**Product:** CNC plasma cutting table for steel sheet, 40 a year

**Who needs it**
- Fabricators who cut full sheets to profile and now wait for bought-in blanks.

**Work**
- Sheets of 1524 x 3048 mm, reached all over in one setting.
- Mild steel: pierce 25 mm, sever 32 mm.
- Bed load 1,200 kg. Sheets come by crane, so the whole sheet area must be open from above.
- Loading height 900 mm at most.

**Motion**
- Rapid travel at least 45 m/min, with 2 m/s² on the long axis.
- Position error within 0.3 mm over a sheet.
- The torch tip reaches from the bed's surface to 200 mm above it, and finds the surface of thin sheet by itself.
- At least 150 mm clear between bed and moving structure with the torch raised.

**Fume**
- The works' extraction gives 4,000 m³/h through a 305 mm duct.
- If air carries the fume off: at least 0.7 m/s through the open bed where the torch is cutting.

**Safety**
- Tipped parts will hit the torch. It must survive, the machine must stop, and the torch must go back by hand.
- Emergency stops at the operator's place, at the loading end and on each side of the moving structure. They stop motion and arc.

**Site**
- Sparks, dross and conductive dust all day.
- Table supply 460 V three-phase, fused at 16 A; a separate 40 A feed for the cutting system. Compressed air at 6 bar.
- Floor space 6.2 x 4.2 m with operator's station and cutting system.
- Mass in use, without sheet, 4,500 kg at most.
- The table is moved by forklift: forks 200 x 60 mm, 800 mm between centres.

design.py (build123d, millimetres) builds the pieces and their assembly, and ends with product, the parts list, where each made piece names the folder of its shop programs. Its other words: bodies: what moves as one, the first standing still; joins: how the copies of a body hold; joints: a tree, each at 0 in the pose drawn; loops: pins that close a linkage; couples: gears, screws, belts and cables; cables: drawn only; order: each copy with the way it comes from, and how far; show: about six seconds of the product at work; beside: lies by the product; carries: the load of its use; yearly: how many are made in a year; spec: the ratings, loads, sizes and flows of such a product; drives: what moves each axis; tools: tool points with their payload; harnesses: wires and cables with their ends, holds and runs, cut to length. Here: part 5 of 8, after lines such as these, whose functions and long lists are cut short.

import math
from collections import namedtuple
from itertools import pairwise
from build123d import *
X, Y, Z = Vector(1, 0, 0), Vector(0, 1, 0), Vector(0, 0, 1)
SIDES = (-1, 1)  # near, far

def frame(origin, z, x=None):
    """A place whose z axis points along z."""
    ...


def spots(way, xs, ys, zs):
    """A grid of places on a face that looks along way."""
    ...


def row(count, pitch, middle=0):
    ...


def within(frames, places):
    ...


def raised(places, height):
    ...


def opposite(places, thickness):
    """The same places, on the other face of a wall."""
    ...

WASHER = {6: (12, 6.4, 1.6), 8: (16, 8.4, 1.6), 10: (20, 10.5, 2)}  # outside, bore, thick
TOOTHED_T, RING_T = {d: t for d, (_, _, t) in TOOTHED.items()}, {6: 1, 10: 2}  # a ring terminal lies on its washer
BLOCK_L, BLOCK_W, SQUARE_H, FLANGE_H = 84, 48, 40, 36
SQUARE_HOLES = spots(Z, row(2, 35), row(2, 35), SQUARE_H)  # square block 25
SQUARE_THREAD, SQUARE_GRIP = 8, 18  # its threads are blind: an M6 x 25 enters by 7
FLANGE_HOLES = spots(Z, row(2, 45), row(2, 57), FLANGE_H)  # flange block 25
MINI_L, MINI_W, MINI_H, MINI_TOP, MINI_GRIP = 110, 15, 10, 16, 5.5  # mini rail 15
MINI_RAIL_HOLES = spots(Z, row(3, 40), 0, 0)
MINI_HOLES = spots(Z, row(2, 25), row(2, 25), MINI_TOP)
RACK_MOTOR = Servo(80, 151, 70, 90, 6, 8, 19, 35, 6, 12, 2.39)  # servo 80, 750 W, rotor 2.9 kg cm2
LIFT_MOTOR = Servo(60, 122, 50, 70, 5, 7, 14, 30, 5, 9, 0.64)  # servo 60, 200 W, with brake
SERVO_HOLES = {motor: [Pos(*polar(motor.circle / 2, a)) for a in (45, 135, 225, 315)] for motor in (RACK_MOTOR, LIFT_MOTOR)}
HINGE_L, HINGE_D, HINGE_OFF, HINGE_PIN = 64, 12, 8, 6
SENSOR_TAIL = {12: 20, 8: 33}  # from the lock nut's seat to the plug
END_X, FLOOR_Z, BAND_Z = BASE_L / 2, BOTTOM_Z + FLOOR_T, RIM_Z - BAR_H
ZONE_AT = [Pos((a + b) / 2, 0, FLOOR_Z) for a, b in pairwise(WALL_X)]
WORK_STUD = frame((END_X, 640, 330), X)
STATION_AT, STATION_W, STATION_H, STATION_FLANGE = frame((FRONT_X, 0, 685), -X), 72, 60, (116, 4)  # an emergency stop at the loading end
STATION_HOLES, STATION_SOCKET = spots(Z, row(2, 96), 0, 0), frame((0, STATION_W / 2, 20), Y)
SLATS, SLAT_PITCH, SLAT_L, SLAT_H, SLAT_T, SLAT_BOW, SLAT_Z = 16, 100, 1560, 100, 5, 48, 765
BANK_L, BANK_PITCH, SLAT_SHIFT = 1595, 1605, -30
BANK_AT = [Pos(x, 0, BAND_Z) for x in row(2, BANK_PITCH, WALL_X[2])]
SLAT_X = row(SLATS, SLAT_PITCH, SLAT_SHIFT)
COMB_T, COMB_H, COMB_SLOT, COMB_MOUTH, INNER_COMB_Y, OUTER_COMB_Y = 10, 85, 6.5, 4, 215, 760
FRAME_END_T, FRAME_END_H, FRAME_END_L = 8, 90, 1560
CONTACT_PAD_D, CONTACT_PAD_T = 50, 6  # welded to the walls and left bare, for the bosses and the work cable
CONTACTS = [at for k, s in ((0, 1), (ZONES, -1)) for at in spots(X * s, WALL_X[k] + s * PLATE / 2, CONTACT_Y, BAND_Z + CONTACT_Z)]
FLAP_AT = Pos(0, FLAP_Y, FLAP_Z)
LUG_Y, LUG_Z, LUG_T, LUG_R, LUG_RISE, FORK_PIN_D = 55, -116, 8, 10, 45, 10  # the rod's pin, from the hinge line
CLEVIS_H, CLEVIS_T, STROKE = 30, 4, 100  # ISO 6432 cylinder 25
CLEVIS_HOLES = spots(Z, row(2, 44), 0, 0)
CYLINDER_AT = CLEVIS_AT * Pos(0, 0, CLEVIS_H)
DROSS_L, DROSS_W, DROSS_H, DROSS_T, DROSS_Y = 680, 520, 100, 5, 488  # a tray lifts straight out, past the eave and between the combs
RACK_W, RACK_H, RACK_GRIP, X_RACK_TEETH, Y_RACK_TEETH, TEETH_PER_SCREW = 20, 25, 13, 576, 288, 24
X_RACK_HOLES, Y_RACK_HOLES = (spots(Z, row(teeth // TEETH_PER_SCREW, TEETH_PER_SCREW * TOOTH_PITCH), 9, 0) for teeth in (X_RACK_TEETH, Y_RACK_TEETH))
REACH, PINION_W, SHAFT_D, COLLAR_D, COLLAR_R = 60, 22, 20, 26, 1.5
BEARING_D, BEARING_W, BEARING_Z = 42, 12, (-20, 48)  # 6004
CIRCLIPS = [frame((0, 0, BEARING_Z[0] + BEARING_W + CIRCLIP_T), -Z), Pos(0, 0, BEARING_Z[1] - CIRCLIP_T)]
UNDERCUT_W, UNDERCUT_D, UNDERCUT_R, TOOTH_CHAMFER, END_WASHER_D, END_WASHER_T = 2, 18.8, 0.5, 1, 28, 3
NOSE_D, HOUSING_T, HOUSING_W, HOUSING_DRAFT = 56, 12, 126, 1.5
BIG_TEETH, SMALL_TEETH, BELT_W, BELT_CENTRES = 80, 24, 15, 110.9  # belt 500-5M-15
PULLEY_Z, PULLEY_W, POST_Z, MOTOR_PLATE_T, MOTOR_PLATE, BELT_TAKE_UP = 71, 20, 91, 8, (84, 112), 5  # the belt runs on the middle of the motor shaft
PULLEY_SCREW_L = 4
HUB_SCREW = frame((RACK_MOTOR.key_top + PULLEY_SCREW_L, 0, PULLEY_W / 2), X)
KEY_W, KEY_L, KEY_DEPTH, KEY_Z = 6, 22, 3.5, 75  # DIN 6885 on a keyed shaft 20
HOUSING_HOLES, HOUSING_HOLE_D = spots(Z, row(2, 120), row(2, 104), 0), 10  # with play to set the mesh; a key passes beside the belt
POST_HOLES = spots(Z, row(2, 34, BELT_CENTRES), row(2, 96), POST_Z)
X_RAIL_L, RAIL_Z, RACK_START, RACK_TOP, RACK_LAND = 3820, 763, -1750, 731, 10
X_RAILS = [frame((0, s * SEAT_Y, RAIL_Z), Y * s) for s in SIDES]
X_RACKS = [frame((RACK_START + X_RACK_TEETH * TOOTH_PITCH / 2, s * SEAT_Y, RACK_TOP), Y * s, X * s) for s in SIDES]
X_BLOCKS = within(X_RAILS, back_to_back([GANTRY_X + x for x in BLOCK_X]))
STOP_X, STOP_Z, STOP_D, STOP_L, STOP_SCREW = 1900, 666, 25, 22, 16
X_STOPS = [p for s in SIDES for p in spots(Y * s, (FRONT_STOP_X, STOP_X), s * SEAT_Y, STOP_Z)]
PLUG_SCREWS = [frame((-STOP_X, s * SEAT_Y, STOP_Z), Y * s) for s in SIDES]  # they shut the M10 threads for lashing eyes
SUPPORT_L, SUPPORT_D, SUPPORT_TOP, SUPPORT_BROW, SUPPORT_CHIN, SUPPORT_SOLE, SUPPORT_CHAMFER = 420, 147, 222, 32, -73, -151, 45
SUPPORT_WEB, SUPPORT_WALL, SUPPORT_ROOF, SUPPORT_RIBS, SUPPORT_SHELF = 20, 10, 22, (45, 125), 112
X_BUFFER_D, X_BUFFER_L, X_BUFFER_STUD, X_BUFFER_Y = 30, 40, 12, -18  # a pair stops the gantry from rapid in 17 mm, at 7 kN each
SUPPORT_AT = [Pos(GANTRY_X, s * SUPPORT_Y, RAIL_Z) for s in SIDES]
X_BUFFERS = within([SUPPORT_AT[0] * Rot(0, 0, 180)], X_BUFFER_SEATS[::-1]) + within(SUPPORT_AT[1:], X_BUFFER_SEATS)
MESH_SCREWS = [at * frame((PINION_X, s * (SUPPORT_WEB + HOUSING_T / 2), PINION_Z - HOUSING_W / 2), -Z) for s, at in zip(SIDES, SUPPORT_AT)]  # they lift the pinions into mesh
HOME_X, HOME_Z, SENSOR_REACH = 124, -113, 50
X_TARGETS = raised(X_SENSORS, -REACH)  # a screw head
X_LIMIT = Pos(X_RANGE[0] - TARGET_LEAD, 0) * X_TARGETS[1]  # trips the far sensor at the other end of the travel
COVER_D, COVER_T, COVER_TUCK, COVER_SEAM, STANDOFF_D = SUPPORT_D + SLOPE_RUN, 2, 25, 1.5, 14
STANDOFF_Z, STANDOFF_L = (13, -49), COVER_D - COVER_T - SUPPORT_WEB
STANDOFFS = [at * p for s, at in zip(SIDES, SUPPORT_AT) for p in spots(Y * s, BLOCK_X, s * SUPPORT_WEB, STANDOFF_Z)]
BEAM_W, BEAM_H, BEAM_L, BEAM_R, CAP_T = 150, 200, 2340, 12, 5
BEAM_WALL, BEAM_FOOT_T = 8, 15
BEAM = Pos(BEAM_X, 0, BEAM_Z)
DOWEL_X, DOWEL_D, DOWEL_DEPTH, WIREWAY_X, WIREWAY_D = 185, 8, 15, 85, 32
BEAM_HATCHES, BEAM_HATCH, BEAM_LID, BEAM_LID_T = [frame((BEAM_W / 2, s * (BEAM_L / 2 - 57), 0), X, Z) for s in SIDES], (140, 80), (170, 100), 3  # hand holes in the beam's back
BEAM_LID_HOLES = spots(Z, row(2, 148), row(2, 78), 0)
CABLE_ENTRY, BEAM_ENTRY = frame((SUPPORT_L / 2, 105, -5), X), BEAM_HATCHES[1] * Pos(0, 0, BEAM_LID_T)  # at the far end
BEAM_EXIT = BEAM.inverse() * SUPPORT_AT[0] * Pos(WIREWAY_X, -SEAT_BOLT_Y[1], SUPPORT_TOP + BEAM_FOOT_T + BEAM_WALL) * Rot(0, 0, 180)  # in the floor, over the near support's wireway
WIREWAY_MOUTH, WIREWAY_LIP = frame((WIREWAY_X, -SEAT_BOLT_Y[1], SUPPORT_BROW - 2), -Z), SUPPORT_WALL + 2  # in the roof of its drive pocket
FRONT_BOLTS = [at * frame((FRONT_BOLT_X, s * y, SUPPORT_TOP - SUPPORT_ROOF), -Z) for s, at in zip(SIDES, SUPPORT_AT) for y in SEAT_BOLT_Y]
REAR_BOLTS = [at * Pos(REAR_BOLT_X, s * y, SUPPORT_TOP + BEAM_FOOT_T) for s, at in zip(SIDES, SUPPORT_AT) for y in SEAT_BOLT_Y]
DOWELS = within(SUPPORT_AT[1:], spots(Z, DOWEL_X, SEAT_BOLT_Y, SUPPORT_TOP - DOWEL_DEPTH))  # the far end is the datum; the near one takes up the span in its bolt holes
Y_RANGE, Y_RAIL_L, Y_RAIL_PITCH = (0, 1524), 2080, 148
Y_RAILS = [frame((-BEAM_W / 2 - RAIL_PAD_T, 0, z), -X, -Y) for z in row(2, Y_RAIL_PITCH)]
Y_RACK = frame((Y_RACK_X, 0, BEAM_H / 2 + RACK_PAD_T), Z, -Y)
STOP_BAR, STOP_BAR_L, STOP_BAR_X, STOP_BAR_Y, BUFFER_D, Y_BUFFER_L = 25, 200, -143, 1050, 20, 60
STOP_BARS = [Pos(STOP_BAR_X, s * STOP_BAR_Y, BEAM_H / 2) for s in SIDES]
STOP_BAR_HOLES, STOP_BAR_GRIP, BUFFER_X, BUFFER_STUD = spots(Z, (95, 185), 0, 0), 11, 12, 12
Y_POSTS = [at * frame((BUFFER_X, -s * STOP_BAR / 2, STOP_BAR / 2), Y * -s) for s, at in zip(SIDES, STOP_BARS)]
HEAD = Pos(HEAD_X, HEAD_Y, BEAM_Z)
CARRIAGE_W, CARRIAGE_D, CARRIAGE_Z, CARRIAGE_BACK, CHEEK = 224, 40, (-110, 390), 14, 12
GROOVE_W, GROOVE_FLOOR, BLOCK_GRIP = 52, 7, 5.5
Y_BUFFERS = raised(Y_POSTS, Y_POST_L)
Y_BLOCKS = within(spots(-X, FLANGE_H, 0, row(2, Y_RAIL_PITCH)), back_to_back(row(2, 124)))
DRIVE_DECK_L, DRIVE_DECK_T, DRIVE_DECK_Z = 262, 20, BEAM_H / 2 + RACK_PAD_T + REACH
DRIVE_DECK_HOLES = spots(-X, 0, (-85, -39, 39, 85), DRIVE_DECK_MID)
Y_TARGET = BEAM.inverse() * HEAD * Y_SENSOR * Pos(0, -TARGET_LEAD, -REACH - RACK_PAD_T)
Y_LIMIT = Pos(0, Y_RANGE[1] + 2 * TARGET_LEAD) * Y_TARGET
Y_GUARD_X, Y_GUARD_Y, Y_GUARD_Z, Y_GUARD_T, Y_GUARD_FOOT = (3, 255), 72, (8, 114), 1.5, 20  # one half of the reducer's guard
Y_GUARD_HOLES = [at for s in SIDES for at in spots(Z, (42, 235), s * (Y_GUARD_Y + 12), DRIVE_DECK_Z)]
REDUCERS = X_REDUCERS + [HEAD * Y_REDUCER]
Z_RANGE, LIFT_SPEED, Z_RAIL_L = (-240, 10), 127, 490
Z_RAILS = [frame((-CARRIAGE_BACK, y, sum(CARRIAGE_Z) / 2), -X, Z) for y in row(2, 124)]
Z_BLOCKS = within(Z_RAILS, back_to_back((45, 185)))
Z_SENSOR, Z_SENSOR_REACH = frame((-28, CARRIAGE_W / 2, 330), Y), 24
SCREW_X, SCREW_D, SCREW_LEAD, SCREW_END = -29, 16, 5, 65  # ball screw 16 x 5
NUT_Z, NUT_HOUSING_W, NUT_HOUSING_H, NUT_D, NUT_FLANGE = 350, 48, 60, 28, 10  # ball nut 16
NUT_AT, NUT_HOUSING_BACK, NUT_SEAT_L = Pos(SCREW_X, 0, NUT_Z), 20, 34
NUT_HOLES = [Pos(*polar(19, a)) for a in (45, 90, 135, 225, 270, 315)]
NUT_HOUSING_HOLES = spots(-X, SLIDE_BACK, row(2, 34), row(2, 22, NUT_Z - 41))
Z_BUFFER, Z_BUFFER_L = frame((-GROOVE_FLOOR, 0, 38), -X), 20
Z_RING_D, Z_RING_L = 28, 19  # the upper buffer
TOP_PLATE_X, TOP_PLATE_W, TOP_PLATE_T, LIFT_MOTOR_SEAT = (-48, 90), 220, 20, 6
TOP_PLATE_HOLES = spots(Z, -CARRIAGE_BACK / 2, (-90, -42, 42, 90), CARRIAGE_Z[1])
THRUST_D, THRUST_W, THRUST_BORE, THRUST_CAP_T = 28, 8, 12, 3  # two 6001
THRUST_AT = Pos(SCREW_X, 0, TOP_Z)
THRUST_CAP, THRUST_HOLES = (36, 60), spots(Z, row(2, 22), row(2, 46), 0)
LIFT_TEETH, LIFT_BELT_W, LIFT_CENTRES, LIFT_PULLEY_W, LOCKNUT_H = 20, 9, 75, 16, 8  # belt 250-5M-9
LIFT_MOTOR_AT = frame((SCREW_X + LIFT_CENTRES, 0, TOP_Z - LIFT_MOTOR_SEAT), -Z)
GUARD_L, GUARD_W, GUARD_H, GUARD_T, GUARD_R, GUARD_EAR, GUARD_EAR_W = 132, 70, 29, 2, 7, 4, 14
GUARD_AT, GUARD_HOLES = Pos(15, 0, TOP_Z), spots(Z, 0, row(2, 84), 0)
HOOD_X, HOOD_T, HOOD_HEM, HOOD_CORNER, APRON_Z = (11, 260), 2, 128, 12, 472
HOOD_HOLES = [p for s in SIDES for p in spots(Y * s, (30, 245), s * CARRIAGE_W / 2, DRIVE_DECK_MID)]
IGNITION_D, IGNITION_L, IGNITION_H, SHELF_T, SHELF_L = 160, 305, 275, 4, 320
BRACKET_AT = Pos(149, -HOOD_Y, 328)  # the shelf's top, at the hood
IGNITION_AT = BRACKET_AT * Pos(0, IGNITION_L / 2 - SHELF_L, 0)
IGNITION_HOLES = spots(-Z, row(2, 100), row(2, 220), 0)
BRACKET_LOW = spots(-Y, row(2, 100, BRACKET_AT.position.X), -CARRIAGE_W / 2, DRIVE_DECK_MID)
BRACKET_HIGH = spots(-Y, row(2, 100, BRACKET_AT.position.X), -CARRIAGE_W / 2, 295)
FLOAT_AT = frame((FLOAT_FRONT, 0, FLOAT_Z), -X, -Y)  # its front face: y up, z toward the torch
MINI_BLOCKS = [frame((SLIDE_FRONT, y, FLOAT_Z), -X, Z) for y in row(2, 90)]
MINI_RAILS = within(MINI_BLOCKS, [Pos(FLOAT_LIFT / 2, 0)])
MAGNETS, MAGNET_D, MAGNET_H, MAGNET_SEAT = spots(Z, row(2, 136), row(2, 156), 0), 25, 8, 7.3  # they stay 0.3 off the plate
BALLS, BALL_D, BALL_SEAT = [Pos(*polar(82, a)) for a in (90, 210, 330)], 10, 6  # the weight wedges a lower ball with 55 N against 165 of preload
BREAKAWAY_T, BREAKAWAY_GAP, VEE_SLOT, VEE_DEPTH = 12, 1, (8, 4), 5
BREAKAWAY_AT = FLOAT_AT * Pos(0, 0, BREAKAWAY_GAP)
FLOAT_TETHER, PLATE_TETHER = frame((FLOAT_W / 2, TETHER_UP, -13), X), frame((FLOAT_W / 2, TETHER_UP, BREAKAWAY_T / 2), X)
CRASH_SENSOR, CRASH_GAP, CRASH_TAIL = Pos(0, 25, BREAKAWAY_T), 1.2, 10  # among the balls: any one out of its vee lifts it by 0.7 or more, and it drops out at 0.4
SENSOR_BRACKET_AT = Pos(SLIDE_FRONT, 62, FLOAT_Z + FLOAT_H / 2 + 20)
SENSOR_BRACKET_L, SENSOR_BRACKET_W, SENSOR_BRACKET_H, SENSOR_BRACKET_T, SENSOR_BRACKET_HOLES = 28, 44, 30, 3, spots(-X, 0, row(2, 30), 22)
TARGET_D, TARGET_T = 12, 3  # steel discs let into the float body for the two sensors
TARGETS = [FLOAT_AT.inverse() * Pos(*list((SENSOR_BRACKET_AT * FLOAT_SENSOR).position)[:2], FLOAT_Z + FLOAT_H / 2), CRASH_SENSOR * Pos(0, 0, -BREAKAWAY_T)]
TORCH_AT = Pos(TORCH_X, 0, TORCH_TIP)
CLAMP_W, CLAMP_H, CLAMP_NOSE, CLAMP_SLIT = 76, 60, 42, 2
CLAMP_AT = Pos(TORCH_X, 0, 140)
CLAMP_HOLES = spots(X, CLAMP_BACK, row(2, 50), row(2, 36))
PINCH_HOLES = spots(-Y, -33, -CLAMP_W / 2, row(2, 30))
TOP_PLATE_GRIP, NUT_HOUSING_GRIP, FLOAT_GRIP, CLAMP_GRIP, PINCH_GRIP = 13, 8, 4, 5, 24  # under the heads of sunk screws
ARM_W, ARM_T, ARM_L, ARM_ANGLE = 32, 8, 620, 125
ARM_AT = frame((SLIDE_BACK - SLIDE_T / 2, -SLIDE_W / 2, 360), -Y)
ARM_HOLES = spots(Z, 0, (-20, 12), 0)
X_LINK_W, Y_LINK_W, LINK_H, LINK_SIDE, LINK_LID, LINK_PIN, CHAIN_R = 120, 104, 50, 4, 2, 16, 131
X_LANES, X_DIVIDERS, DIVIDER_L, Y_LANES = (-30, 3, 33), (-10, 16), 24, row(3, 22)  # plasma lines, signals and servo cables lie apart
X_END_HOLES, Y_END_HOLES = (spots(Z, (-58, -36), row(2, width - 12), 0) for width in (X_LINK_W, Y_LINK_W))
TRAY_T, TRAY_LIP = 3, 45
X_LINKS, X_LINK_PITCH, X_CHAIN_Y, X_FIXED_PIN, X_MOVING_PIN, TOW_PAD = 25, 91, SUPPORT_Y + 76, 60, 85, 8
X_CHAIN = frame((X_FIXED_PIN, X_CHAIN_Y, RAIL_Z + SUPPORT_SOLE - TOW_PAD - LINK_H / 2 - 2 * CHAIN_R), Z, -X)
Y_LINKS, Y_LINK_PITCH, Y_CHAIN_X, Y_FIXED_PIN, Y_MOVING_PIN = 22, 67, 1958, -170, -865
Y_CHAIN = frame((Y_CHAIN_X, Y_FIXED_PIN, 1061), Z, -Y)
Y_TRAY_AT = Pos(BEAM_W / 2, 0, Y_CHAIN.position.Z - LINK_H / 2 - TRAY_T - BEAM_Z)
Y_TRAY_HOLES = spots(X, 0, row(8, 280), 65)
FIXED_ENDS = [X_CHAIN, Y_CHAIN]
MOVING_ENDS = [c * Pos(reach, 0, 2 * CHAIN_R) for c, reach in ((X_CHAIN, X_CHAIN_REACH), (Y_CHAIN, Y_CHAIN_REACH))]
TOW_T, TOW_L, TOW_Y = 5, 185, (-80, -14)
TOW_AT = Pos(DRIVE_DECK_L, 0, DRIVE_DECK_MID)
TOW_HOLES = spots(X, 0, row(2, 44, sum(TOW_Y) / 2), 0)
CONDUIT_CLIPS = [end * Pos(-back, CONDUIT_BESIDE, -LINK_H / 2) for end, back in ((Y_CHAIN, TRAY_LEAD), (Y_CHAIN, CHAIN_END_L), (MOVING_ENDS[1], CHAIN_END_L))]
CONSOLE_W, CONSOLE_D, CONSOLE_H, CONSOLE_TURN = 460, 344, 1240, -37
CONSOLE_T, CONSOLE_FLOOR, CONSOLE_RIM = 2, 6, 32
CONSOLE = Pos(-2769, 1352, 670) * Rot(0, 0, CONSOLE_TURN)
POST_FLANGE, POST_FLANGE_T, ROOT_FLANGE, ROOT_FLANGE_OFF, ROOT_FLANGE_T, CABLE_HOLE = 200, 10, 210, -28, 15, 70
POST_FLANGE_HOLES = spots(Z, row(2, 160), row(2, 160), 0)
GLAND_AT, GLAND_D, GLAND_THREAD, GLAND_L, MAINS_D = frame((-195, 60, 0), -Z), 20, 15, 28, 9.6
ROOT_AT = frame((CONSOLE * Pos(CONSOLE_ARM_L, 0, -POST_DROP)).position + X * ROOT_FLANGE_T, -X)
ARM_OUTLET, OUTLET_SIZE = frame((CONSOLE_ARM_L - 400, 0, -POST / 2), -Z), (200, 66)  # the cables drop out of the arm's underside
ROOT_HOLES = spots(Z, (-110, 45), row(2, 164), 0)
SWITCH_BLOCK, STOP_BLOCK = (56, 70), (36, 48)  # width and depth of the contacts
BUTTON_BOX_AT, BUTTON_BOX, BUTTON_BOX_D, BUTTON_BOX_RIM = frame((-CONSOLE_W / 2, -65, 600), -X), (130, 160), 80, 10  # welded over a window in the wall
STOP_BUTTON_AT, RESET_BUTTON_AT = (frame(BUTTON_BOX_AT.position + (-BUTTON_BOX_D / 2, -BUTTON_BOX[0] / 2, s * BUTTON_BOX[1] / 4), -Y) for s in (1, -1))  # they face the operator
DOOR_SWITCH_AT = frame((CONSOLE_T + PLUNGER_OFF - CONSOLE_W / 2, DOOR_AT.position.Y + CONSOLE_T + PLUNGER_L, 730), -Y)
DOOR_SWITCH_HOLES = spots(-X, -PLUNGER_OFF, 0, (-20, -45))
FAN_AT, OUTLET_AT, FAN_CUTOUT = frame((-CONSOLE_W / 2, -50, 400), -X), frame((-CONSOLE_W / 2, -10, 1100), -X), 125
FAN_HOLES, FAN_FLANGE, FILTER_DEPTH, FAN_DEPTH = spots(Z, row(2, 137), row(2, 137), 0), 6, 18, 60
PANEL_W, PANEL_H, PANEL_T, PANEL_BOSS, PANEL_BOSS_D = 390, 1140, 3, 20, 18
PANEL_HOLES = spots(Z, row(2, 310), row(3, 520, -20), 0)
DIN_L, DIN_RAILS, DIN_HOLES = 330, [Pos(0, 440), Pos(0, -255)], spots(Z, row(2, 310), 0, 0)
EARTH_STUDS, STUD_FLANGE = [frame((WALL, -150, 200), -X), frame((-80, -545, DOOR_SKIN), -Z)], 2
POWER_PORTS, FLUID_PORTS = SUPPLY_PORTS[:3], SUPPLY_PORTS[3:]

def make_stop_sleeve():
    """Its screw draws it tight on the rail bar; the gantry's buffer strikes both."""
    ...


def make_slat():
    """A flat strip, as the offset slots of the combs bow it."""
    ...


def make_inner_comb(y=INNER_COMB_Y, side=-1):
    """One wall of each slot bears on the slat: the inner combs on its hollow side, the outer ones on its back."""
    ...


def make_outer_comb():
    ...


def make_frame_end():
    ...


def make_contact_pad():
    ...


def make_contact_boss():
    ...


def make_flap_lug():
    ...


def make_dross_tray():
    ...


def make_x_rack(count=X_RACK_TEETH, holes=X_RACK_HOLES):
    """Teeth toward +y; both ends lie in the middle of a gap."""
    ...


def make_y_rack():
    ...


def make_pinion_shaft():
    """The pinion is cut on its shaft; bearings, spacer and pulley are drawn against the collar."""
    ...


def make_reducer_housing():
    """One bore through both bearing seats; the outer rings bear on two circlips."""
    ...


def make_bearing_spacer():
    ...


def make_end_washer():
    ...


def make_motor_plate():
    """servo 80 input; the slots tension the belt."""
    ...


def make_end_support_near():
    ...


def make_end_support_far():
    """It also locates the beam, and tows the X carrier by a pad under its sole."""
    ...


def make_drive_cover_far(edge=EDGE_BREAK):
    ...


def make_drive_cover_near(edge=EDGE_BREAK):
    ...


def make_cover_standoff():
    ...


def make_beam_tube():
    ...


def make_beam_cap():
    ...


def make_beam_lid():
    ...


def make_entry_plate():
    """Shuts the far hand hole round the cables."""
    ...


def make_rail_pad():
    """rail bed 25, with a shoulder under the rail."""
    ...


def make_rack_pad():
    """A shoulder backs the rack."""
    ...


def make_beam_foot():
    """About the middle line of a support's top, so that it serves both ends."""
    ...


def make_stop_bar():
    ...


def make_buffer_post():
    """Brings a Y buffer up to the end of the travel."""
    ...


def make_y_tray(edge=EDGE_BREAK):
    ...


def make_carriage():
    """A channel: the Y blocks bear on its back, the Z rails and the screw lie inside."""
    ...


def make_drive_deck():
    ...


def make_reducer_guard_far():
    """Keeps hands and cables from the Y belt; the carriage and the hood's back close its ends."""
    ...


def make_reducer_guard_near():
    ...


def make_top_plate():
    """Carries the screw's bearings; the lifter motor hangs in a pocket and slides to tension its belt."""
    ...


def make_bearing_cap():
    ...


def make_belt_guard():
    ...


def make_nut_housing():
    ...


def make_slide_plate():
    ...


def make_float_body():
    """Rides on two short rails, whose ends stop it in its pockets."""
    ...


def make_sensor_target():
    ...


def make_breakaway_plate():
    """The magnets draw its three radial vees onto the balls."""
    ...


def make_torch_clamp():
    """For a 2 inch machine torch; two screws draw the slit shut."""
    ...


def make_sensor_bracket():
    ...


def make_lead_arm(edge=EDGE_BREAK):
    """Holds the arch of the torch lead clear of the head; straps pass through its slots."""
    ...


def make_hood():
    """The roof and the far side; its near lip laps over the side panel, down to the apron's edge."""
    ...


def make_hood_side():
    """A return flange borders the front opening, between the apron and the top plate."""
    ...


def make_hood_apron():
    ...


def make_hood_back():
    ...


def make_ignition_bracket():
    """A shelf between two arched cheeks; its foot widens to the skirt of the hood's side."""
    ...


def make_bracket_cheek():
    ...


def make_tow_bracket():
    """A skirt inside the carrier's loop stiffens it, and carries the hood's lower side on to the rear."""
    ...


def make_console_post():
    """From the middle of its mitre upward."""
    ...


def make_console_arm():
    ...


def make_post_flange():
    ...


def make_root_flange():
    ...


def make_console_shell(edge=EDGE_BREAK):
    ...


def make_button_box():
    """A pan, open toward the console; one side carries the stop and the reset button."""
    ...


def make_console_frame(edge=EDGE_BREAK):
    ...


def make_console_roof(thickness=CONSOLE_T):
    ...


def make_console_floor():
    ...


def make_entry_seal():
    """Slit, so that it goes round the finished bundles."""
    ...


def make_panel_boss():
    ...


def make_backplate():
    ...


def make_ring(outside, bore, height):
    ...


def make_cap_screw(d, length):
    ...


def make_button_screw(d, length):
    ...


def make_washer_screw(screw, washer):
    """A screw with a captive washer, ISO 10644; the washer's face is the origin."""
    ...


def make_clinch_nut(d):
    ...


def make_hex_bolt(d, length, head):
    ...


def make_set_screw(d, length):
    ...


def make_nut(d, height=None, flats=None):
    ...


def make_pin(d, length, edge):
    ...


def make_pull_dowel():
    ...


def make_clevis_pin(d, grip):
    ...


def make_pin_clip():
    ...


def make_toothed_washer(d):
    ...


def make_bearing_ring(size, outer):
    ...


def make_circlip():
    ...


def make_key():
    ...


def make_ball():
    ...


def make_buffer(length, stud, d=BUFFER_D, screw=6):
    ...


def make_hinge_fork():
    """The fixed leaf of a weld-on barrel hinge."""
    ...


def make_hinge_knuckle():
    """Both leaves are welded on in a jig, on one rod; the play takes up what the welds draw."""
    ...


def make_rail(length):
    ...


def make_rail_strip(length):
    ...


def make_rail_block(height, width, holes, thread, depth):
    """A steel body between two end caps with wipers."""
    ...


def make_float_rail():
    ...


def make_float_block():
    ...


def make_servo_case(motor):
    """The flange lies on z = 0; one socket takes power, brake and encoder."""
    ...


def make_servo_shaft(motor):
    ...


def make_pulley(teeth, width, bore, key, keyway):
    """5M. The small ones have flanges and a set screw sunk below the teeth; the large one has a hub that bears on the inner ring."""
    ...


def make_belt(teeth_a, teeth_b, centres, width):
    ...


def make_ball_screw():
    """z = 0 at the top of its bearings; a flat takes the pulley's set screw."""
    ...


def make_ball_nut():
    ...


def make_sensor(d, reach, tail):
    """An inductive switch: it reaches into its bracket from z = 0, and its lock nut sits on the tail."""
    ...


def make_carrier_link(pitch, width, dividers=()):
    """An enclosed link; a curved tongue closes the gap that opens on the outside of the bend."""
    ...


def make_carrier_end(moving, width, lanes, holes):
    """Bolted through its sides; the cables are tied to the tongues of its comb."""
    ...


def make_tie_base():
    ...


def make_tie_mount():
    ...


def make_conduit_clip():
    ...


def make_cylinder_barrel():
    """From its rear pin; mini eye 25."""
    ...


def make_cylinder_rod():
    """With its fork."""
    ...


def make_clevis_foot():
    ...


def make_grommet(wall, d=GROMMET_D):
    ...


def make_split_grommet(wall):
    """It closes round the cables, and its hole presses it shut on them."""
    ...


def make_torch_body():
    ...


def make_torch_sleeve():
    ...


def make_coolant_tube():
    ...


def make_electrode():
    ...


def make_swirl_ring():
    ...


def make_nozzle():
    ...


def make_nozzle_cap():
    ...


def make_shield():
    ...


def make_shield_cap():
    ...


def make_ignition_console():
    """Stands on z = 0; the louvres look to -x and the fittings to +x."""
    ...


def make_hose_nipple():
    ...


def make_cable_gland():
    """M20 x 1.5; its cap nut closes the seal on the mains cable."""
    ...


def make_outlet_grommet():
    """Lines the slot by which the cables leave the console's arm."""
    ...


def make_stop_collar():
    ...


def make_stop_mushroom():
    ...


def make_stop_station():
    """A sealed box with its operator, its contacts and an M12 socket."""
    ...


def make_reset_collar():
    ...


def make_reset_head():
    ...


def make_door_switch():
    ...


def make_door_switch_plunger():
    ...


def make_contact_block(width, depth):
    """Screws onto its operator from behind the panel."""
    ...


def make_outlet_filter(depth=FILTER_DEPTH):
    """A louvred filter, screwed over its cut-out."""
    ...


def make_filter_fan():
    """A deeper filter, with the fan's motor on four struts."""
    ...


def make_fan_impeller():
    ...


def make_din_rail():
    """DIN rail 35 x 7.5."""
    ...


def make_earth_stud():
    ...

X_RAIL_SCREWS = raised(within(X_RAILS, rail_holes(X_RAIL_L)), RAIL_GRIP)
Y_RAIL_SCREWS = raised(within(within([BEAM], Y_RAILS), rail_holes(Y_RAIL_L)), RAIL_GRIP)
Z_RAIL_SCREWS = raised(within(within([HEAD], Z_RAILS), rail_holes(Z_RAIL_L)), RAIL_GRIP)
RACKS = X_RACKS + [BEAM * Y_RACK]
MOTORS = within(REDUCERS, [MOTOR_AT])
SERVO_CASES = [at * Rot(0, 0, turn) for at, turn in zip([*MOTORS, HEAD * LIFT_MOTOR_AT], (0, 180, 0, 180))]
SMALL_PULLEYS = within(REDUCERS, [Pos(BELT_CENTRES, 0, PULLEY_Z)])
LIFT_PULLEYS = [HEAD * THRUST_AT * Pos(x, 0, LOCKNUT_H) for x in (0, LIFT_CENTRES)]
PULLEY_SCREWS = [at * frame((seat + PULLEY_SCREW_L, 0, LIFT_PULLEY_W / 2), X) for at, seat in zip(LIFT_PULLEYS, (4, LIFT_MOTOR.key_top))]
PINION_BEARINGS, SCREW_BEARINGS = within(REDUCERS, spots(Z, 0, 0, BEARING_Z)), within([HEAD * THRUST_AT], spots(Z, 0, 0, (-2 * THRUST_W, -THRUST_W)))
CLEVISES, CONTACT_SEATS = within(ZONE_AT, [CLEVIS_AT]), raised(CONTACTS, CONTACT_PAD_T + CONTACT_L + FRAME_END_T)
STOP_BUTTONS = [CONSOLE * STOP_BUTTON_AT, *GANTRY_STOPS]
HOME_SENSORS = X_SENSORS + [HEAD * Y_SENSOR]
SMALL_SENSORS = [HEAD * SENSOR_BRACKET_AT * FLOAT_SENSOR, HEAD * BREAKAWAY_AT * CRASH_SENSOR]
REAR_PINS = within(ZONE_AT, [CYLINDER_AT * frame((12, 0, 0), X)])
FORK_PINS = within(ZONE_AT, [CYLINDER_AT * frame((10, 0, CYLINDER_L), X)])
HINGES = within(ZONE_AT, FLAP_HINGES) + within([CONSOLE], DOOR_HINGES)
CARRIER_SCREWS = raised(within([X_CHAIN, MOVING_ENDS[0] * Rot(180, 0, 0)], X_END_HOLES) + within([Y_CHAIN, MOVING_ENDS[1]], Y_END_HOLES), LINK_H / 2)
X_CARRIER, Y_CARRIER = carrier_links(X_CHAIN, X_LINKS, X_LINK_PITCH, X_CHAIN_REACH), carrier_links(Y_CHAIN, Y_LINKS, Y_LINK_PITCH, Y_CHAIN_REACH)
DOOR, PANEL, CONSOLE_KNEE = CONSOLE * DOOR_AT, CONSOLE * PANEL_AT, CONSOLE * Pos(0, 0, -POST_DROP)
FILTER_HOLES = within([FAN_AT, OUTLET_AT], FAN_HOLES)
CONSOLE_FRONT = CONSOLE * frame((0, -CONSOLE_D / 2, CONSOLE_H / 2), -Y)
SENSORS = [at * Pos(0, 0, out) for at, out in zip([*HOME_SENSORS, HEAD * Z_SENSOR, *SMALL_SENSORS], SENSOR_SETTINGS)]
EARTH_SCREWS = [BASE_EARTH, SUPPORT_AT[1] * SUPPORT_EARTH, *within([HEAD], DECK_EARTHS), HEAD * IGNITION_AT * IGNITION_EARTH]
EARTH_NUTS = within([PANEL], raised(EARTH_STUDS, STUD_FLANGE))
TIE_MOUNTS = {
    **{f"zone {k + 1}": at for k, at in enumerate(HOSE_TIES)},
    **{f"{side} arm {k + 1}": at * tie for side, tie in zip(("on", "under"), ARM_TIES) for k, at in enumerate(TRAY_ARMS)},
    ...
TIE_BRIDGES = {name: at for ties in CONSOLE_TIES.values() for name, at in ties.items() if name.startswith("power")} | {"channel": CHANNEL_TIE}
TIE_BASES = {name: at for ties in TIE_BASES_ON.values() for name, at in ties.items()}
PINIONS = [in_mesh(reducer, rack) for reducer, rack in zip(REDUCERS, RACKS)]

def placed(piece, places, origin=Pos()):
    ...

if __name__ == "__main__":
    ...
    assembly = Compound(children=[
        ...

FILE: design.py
        *placed(make_flap_lug(), within(ZONE_AT, [FLAP_AT * Pos(0, LUG_Y, LUG_Z)])),  # Flap lug
        *placed(make_hinge_fork(), HINGES),  # Hinge fork
        *placed(make_pin(HINGE_PIN + 0.04, HINGE_L, 0.5), raised(HINGES, -HINGE_L / 2)),  # Hinge pin
        *placed(make_hinge_knuckle(), HINGES),  # Hinge knuckle
        *placed(make_clevis_foot(), CLEVISES),  # Clevis foot
        *placed(make_cap_screw(6, 10), raised(within(CLEVISES, CLEVIS_HOLES), CLEVIS_T)),  # Clevis screw
        *placed(make_cylinder_barrel(), within(ZONE_AT, [CYLINDER_AT])),  # Cylinder barrel
        *placed(make_cylinder_rod(), within(ZONE_AT, [CYLINDER_AT])),  # Cylinder rod
        *placed(make_clevis_pin(8, 24), REAR_PINS),  # Clevis pin
        *placed(make_clevis_pin(FORK_PIN_D - 0.06, 20), FORK_PINS),  # Fork pin
        *placed(make_pin_clip(), [p for pair in zip(opposite(REAR_PINS, 24), opposite(FORK_PINS, 20)) for p in pair]),  # Pin clip
        *placed(make_dross_tray(), within(ZONE_AT, spots(Z, 0, row(2, 2 * DROSS_Y), 0))),  # Dross tray
        *placed(make_frame_end(), within(BANK_AT, spots(Z, row(2, BANK_L - FRAME_END_T), 0, 0))),  # Frame end
        *placed(make_inner_comb(), within(BANK_AT, spots(Z, 0, row(2, 2 * INNER_COMB_Y), 0))),  # Inner comb
        *placed(make_outer_comb(), within(BANK_AT, spots(Z, 0, row(2, 2 * OUTER_COMB_Y), 0))),  # Outer comb
        *placed(make_contact_pad(), [*CONTACTS, WORK_STUD]),  # Contact pad
        *placed(make_contact_boss(), raised(CONTACTS, CONTACT_PAD_T)),  # Contact boss
        *placed(make_washer_screw(make_hex_bolt(10, 35, 6.4), WASHER[10]), CONTACT_SEATS),  # Contact screw
        *placed(make_slat(), within(BANK_AT, spots(Z, SLAT_X, 0, SLAT_Z - SLAT_H - BAND_Z))),  # Slat
        *placed(make_rail(X_RAIL_L), X_RAILS),  # X rail
        *placed(make_rail(Y_RAIL_L), Y_RAILS, BEAM),  # Y rail
        *placed(make_rail(Z_RAIL_L), Z_RAILS, HEAD),  # Z rail
        *placed(make_cap_screw(6, 25), X_RAIL_SCREWS + Y_RAIL_SCREWS + Z_RAIL_SCREWS),  # Rail screw
        *placed(make_rail_strip(X_RAIL_L), X_RAILS),  # X rail strip
        *placed(make_rail_strip(Y_RAIL_L), Y_RAILS, BEAM),  # Y rail strip
        *placed(make_rail_strip(Z_RAIL_L), Z_RAILS, HEAD),  # Z rail strip
        *placed(make_x_rack(), X_RACKS),  # X rack
        BEAM * Y_RACK * make_y_rack(),  # Y rack-1
        *placed(make_cap_screw(6, 25), raised(within(X_RACKS, X_RACK_HOLES) + within(RACKS[2:], Y_RACK_HOLES), RACK_GRIP)),  # Rack screw
        *placed(make_stop_sleeve(), X_STOPS),  # Stop sleeve
        *placed(make_cap_screw(STOP_SCREW, 45), raised(X_STOPS, STOP_L)),  # Stop screw
        *placed(make_button_screw(10, 20), PLUG_SCREWS),  # Plug screw
        *placed(make_buffer(X_BUFFER_L, X_BUFFER_STUD, X_BUFFER_D, 8), X_BUFFERS),  # X buffer
        *placed(make_cap_screw(8, 12), [*X_TARGETS, BEAM * Y_TARGET]),  # Home target
        *placed(make_cap_screw(8, 12), [X_LIMIT, BEAM * Y_LIMIT]),  # Limit target
        *placed(make_rail_block(SQUARE_H, BLOCK_W, SQUARE_HOLES, 6, SQUARE_THREAD), X_BLOCKS),  # Square block
        SUPPORT_AT[0] * make_end_support_near(),  # End support near-1
        SUPPORT_AT[1] * make_end_support_far(),  # End support far-1
        *placed(make_cap_screw(6, 25), raised(within(X_BLOCKS, SQUARE_HOLES), SQUARE_GRIP)),  # Square block screw
        SUPPORT_AT[1] * CABLE_ENTRY * make_grommet(SUPPORT_WALL),  # Support grommet-1
        *placed(make_set_screw(8, 16), raised(MESH_SCREWS, 16)),  # Mesh screw
        *placed(make_set_screw(6, 25), raised(STANDOFFS, 12)),  # Standoff stud
        *placed(make_cover_standoff(), STANDOFFS),  # Cover standoff
        SUPPORT_AT[0] * make_drive_cover_near(),  # Drive cover near-1
        SUPPORT_AT[1] * make_drive_cover_far(),  # Drive cover far-1
        *placed(make_button_screw(6, 12), raised(STANDOFFS, STANDOFF_L + COVER_T)),  # Cover screw
        *placed(make_reducer_housing(), REDUCERS),  # Reducer housing
        *placed(make_circlip(), within(REDUCERS, CIRCLIPS)),  # Bearing circlip
        *placed(make_bearing_ring(6004, True), PINION_BEARINGS),  # Pinion bearing outer
        *placed(make_bearing_ring(6004, False), PINION_BEARINGS),  # Pinion bearing inner
        *placed(make_bearing_spacer(), raised(REDUCERS, BEARING_Z[0] + BEARING_W)),  # Bearing spacer
        *placed(make_pinion_shaft(), PINIONS),  # Pinion shaft
        *placed(make_key(), within(PINIONS, [frame((SHAFT_D / 2, 0, KEY_Z), X, Z)])),  # Pulley key
        *placed(make_pulley(BIG_TEETH, PULLEY_W, SHAFT_D, KEY_W, 2.8), raised(PINIONS, PULLEY_Z)),  # Large pulley
        *placed(make_end_washer(), raised(PINIONS, PULLEY_Z + PULLEY_W)),  # End washer
        *placed(make_cap_screw(6, 16), raised(PINIONS, PULLEY_Z + PULLEY_W + END_WASHER_T)),  # End screw
        *placed(make_motor_plate(), MOTORS),  # Motor plate
        *placed(make_servo_case(RACK_MOTOR), SERVO_CASES[:3]),  # Servo case
        *placed(make_servo_shaft(RACK_MOTOR), MOTORS),  # Servo shaft
        *placed(make_cap_screw(6, 16), raised(within(MOTORS, SERVO_HOLES[RACK_MOTOR]), RACK_MOTOR.flange)),  # Servo screw
        *placed(make_pulley(SMALL_TEETH, PULLEY_W, RACK_MOTOR.shaft, RACK_MOTOR.key, 2.8), SMALL_PULLEYS),  # Small pulley
        *placed(make_set_screw(4, PULLEY_SCREW_L), within(SMALL_PULLEYS, [HUB_SCREW])),  # Hub set screw
        *placed(make_set_screw(4, PULLEY_SCREW_L), PULLEY_SCREWS),  # Pulley set screw
        *placed(make_belt(BIG_TEETH, SMALL_TEETH, BELT_CENTRES, BELT_W), raised(REDUCERS, PULLEY_Z + PULLEY_W / 2)),  # Reducer belt
        *placed(make_washer_screw(make_cap_screw(6, 20), WASHER[6]), raised(within(REDUCERS, POST_HOLES), MOTOR_PLATE_T)),  # Motor plate screw
        *placed(make_washer_screw(make_cap_screw(8, 30), WASHER[8]), raised(within(REDUCERS, HOUSING_HOLES), HOUSING_T)),  # Reducer screw
        *placed(make_sensor(12, SENSOR_REACH, SENSOR_TAIL[12]), SENSORS[:4]),  # Home sensor
        *placed(make_nut(12, 6), [*HOME_SENSORS, HEAD * Z_SENSOR]),  # Home sensor nut
        BEAM * make_beam_tube(),  # Beam tube-1
        *placed(make_beam_cap(), [frame((0, s * BEAM_L / 2, 0), Y * s) for s in SIDES], BEAM),  # Beam cap
        *placed(make_rail_pad(), Y_RAILS, BEAM),  # Rail pad
        BEAM * Y_RACK * make_rack_pad(),  # Rack pad-1
        *placed(make_beam_foot(), [at * Pos(0, s * SUPPORT_D / 2, SUPPORT_TOP) for s, at in zip(SIDES, SUPPORT_AT)]),  # Beam foot
        *placed(make_cap_screw(10, 35), FRONT_BOLTS + REAR_BOLTS),  # Beam screw
        *placed(make_pull_dowel(), DOWELS),  # Beam dowel
        BEAM * BEAM_HATCHES[0] * make_beam_lid(),  # Beam lid-1
        BEAM * BEAM_HATCHES[1] * make_entry_plate(),  # Entry plate-1
        *placed(make_button_screw(6, 10), raised(within(BEAM_HATCHES, BEAM_LID_HOLES), BEAM_LID_T), BEAM),  # Lid screw
        BEAM * BEAM_ENTRY * make_split_grommet(BEAM_LID_T),  # Entry grommet-1
        BEAM * BEAM_EXIT * make_split_grommet(BEAM_WALL),  # Beam grommet-1
        SUPPORT_AT[0] * WIREWAY_MOUTH * make_grommet(WIREWAY_LIP, WIREWAY_D),  # Wireway grommet-1
        *placed(make_stop_bar(), STOP_BARS, BEAM),  # Stop bar

        *placed(make_cap_screw(10, 20), raised(within(STOP_BARS, STOP_BAR_HOLES), STOP_BAR_GRIP), BEAM),  # Stop bar screw
        *placed(make_set_screw(6, 25), raised(Y_POSTS, BUFFER_STUD), BEAM),  # Post stud
        *placed(make_buffer_post(), Y_POSTS, BEAM),  # Buffer post
        *placed(make_buffer(Y_BUFFER_L, BUFFER_STUD), Y_BUFFERS, BEAM),  # Y buffer
        BEAM * Y_TRAY_AT * make_y_tray(),  # Y tray-1
        *placed(make_button_screw(6, 12), raised(Y_TRAY_HOLES, TRAY_T), BEAM * Y_TRAY_AT),  # Tray screw
        *placed(make_carrier_link(X_LINK_PITCH, X_LINK_W, X_DIVIDERS), X_CARRIER),  # Long carrier link
        *placed(make_carrier_link(Y_LINK_PITCH, Y_LINK_W), Y_CARRIER),  # Carrier link
        FIXED_ENDS[0] * make_carrier_end(False, X_LINK_W, X_LANES, X_END_HOLES),  # Wide carrier fixed end-1
        FIXED_ENDS[1] * make_carrier_end(False, Y_LINK_W, Y_LANES, Y_END_HOLES),  # Carrier fixed end-1
        MOVING_ENDS[0] * make_carrier_end(True, X_LINK_W, X_LANES, X_END_HOLES),  # Wide carrier moving end-1
        MOVING_ENDS[1] * make_carrier_end(True, Y_LINK_W, Y_LANES, Y_END_HOLES),  # Carrier moving end-1
        *placed(make_cap_screw(6, 60), CARRIER_SCREWS),  # Carrier screw
        *placed(make_clinch_nut(6), opposite(within([X_CHAIN], X_END_HOLES) + within([Y_CHAIN], Y_END_HOLES), LINK_H / 2 + TRAY_T)),  # Carrier nut
        *placed(make_conduit_clip(), CONDUIT_CLIPS),  # Conduit clip
        *placed(make_nut(6), opposite(CONDUIT_CLIPS[:2], TRAY_T) + opposite(CONDUIT_CLIPS[2:], TOW_T)),  # Clip nut
        *placed(make_rail_block(FLANGE_H, 70, FLANGE_HOLES, 8, 12), Y_BLOCKS + Z_BLOCKS, HEAD),  # Flange block
        *placed(make_cap_screw(8, 16), raised(within(Y_BLOCKS + Z_BLOCKS, FLANGE_HOLES), BLOCK_GRIP), HEAD),  # Flange block screw
        HEAD * make_carriage(),  # Carriage-1
        HEAD * make_drive_deck(),  # Drive deck-1
        *placed(make_cap_screw(8, 25), raised(DRIVE_DECK_HOLES, BLOCK_GRIP), HEAD),  # Drive deck screw
        HEAD * Pos(0, 0, DRIVE_DECK_Z) * make_reducer_guard_near(),  # Reducer guard near-1
        HEAD * Pos(0, 0, DRIVE_DECK_Z) * make_reducer_guard_far(),  # Reducer guard far-1
        *placed(make_button_screw(5, 12), raised(Y_GUARD_HOLES, Y_GUARD_T), HEAD),  # Reducer guard screw
        HEAD * TOW_AT * make_tow_bracket(),  # Tow bracket-1
        *placed(make_cap_screw(6, 20), raised(TOW_HOLES, TOW_T), HEAD * TOW_AT),  # Tow screw
        HEAD * Z_BUFFER * make_buffer(Z_BUFFER_L, GROOVE_FLOOR),  # Z buffer-1
        HEAD * Pos(SCREW_X, 0, CARRIAGE_Z[1] - Z_RING_L) * make_ring(Z_RING_D, SCREW_D + 1, Z_RING_L),  # Z buffer ring-1
        HEAD * make_top_plate(),  # Top plate-1
        *placed(make_cap_screw(6, 25), raised(TOP_PLATE_HOLES, TOP_PLATE_GRIP), HEAD),  # Top plate screw
        *placed(make_bearing_ring(6001, True), SCREW_BEARINGS),  # Screw bearing outer
        *placed(make_bearing_ring(6001, False), SCREW_BEARINGS),  # Screw bearing inner
        HEAD * THRUST_AT * make_bearing_cap(),  # Bearing cap-1
        *placed(make_cap_screw(4, 12), raised(THRUST_HOLES, THRUST_CAP_T), HEAD * THRUST_AT),  # Bearing cap screw
        HEAD * THRUST_AT * make_ball_screw(),  # Ball screw-1
        HEAD * THRUST_AT * make_nut(THRUST_BORE, LOCKNUT_H, 14.5),  # Bearing locknut-1
        HEAD * NUT_AT * make_ball_nut(),  # Ball nut-1
        HEAD * NUT_AT * make_nut_housing(),  # Nut housing-1
        *placed(make_cap_screw(5, 20), raised(NUT_HOLES, NUT_FLANGE), HEAD * NUT_AT),  # Ball nut screw
        SERVO_CASES[3] * make_servo_case(LIFT_MOTOR),  # Lifter servo case-1
        HEAD * LIFT_MOTOR_AT * make_servo_shaft(LIFT_MOTOR),  # Lifter servo shaft-1
        *placed(make_cap_screw(5, 20), raised(SERVO_HOLES[LIFT_MOTOR], LIFT_MOTOR.flange), HEAD * LIFT_MOTOR_AT),  # Lifter servo screw
        *placed(make_nut(5), opposite(SERVO_HOLES[LIFT_MOTOR], LIFT_MOTOR_SEAT), HEAD * LIFT_MOTOR_AT),  # Lifter servo nut
        LIFT_PULLEYS[0] * make_pulley(LIFT_TEETH, LIFT_PULLEY_W, 10, 0, 0),  # Screw pulley-1
        LIFT_PULLEYS[1] * make_pulley(LIFT_TEETH, LIFT_PULLEY_W, LIFT_MOTOR.shaft, LIFT_MOTOR.key, 2.3),  # Lifter motor pulley-1
        LIFT_PULLEYS[0] * Pos(0, 0, LIFT_PULLEY_W / 2) * make_belt(LIFT_TEETH, LIFT_TEETH, LIFT_CENTRES, LIFT_BELT_W),  # Lifter belt-1
        HEAD * GUARD_AT * make_belt_guard(),  # Belt guard-1
        *placed(make_cap_screw(4, 12), raised(GUARD_HOLES, GUARD_EAR), HEAD * GUARD_AT),  # Guard screw
        HEAD * make_slide_plate(),  # Slide plate-1
        *placed(make_cap_screw(6, 20), raised(NUT_HOUSING_HOLES, NUT_HOUSING_GRIP), HEAD),  # Nut housing screw
        *placed(make_float_rail(), MINI_RAILS, HEAD),  # Float rail
        *placed(make_cap_screw(3, 12), raised(within(MINI_RAILS, MINI_RAIL_HOLES), MINI_GRIP), HEAD),  # Float rail screw
        HEAD * SENSOR_BRACKET_AT * make_sensor_bracket(),  # Sensor bracket-1
        *placed(make_cap_screw(4, 12), raised(SENSOR_BRACKET_HOLES, SENSOR_BRACKET_T), HEAD * SENSOR_BRACKET_AT),  # Sensor bracket screw
        SENSORS[4] * make_sensor(8, BREAKAWAY_T, SENSOR_TAIL[8]),  # Torch sensor-1
        SENSORS[5] * make_sensor(8, BREAKAWAY_T, CRASH_TAIL),  # Crash sensor-1
        *placed(make_nut(8, 4), SMALL_SENSORS),  # Torch sensor nut
        HEAD * ARM_AT * make_lead_arm(),  # Lead arm-1
        *placed(make_cap_screw(6, 20), raised(ARM_HOLES, ARM_T), HEAD * ARM_AT),  # Lead arm screw
        *placed(make_float_block(), MINI_BLOCKS, HEAD),  # Float block
        HEAD * FLOAT_AT * make_float_body(),  # Float body-1
        *placed(make_cap_screw(3, 8), raised(within(MINI_BLOCKS, MINI_HOLES), FLOAT_GRIP), HEAD),  # Float block screw
        *placed(make_pin(MAGNET_D, MAGNET_H, 0.2), raised(MAGNETS, -MAGNET_SEAT), HEAD * FLOAT_AT),  # Magnet
        *placed(make_ball(), raised(BALLS, BALL_D / 2 - BALL_SEAT), HEAD * FLOAT_AT),  # Locating ball
        *placed(make_sensor_target(), raised(TARGETS, -TARGET_T), HEAD * FLOAT_AT),  # Sensor target
        HEAD * BREAKAWAY_AT * make_breakaway_plate(),  # Breakaway plate-1
        *placed(make_button_screw(5, 10), [FLOAT_AT * FLOAT_TETHER, BREAKAWAY_AT * PLATE_TETHER], HEAD),  # Tether screw
        HEAD * CLAMP_AT * make_torch_clamp(),  # Torch clamp-1
        *placed(make_cap_screw(6, 20), raised(CLAMP_HOLES, CLAMP_GRIP), HEAD * CLAMP_AT),  # Clamp screw
        *placed(make_cap_screw(6, 40), raised(PINCH_HOLES, PINCH_GRIP - CLAMP_W / 2), HEAD * CLAMP_AT),  # Pinch screw
        HEAD * TORCH_AT * make_torch_sleeve(),  # Torch sleeve-1
        HEAD * TORCH_AT * make_torch_body(),  # Torch body-1
        HEAD * TORCH_AT * make_coolant_tube(),  # Coolant tube-1
        HEAD * TORCH_AT * make_electrode(),  # Electrode-1
        HEAD * TORCH_AT * make_swirl_ring(),  # Swirl ring-1
        HEAD * TORCH_AT * make_nozzle(),  # Nozzle-1
        HEAD * TORCH_AT * make_nozzle_cap(),  # Nozzle cap-1
        HEAD * TORCH_AT * make_shield(),  # Shield-1
        HEAD * TORCH_AT * make_shield_cap(),  # Shield cap-1
        HEAD * make_hood(),  # Hood-1
        HEAD * make_hood_side(),  # Hood side-1
        HEAD * Pos(HOOD_X[0], 0) * make_hood_apron(),  # Hood apron-1
        HEAD * Pos(HOOD_X[1], 0) * make_hood_back(),  # Hood back-1
        *placed(make_button_screw(6, 16), raised(HOOD_HOLES[:2], HOOD_T + SHELF_T) + raised(HOOD_HOLES[2:], HOOD_T), HEAD),  # Hood screw
        HEAD * BRACKET_AT * make_ignition_bracket(),  # Ignition bracket-1
        *placed(make_bracket_cheek(), spots(Z, row(2, IGNITION_D - SHELF_T), 0, 0), HEAD * BRACKET_AT),  # Bracket cheek
        *placed(make_cap_screw(6, 20), raised(BRACKET_HIGH + BRACKET_LOW, HOOD_T + SHELF_T), HEAD),  # Bracket screw
        *placed(make_nut(6), opposite(BRACKET_HIGH, 0), HEAD),  # Bracket nut
        HEAD * IGNITION_AT * make_ignition_console(),  # Ignition console-1
        *placed(make_cap_screw(6, 12), raised(IGNITION_HOLES, SHELF_T), HEAD * IGNITION_AT),  # Ignition screw
        *placed(make_hose_nipple(), FLUID_PORTS, HEAD * IGNITION_AT),  # Hose nipple
        *placed(make_tie_mount(), TIE_MOUNTS.values()),  # Tie mount
        *placed(make_tie_base(), TIE_BASES.values()),  # Tie base
        *placed(make_tie_base(), TIE_BRIDGES.values()),  # Tie bridge
        *placed(make_toothed_washer(6), EARTH_SCREWS + EARTH_NUTS),  # Earth washer
        *placed(make_hex_bolt(6, 12, 4), raised(EARTH_SCREWS, TOOTHED_T[6] + RING_T[6])),  # Earth screw
        *placed(make_earth_stud(), EARTH_STUDS, PANEL),  # Earth stud
        *placed(make_nut(6), raised(EARTH_NUTS, TOOTHED_T[6] + RING_T[6])),  # Earth nut
        ROOT_AT * make_root_flange(),  # Root flange-1
        *placed(make_cap_screw(12, 30), raised(ROOT_HOLES, ROOT_FLANGE_T), ROOT_AT),  # Root screw
        CONSOLE_KNEE * make_console_arm(),  # Console arm-1
        CONSOLE_KNEE * make_console_post(),  # Console post-1
        CONSOLE_KNEE * ARM_OUTLET * make_outlet_grommet(),  # Outlet grommet-1
        CONSOLE * make_post_flange(),  # Post flange-1
        CONSOLE * make_console_shell(),  # Console shell-1
        CONSOLE * BUTTON_BOX_AT * Pos(0, 0, BUTTON_BOX_D) * make_button_box(),  # Button box-1
        CONSOLE * make_console_floor(),  # Console floor-1
        CONSOLE * Pos(0, 0, CONSOLE_FLOOR) * make_entry_seal(),  # Entry seal-1
        CONSOLE * Pos(0, 0, CONSOLE_H - CONSOLE_T) * make_console_roof(),  # Console roof-1
        CONSOLE_FRONT * make_console_frame(),  # Console frame-1
        *placed(make_cap_screw(10, 16), raised(POST_FLANGE_HOLES, CONSOLE_FLOOR), CONSOLE),  # Console screw
        CONSOLE * GLAND_AT * make_cable_gland(),  # Cable gland-1
        *placed(make_nut(GLAND_D, 6, 26), opposite([GLAND_AT], CONSOLE_FLOOR), CONSOLE),  # Gland nut
        CONSOLE * FAN_AT * make_filter_fan(),  # Filter fan-1
        CONSOLE * FAN_AT * make_fan_impeller(),  # Fan impeller-1
        CONSOLE * OUTLET_AT * make_outlet_filter(),  # Outlet filter-1
        CONSOLE * DOOR_SWITCH_AT * make_door_switch(),  # Door switch-1
        CONSOLE * DOOR_SWITCH_AT * make_door_switch_plunger(),  # Door switch plunger-1
        *placed(make_button_screw(4, 12), raised(FILTER_HOLES, FAN_FLANGE) + raised(within([DOOR_SWITCH_AT], DOOR_SWITCH_HOLES), CONSOLE_T), CONSOLE),  # Wall screw
        *placed(make_clinch_nut(4), opposite(FILTER_HOLES, CONSOLE_T), CONSOLE),  # Wall nut
        *placed(make_stop_collar(), STOP_BUTTONS),  # Stop button collar
        *placed(make_stop_mushroom(), STOP_BUTTONS),  # Stop button head
        *placed(make_contact_block(*STOP_BLOCK), raised(STOP_BUTTONS, -CONSOLE_T)),  # Stop button contacts
        STATION_AT * make_stop_station(),  # Stop station-1
        STATION_AT * Pos(0, 0, STATION_H) * make_stop_mushroom(),  # Stop station head-1
        *placed(make_button_screw(6, 16), raised(STATION_HOLES, STATION_FLANGE[1]), STATION_AT),  # Station screw
        CONSOLE * RESET_BUTTON_AT * make_reset_collar(),  # Reset button collar-1
        CONSOLE * RESET_BUTTON_AT * make_reset_head(),  # Reset button head-1
        CONSOLE * RESET_BUTTON_AT * Pos(0, 0, -CONSOLE_T) * make_contact_block(*STOP_BLOCK),  # Reset button contacts-1
        *placed(make_panel_boss(), opposite(PANEL_HOLES, PANEL_T), PANEL),  # Panel boss
        PANEL * make_backplate(),  # Backplate-1
        *placed(make_cap_screw(8, 16), PANEL_HOLES, PANEL),  # Backplate screw
        *placed(make_din_rail(), DIN_RAILS, PANEL),  # DIN rail
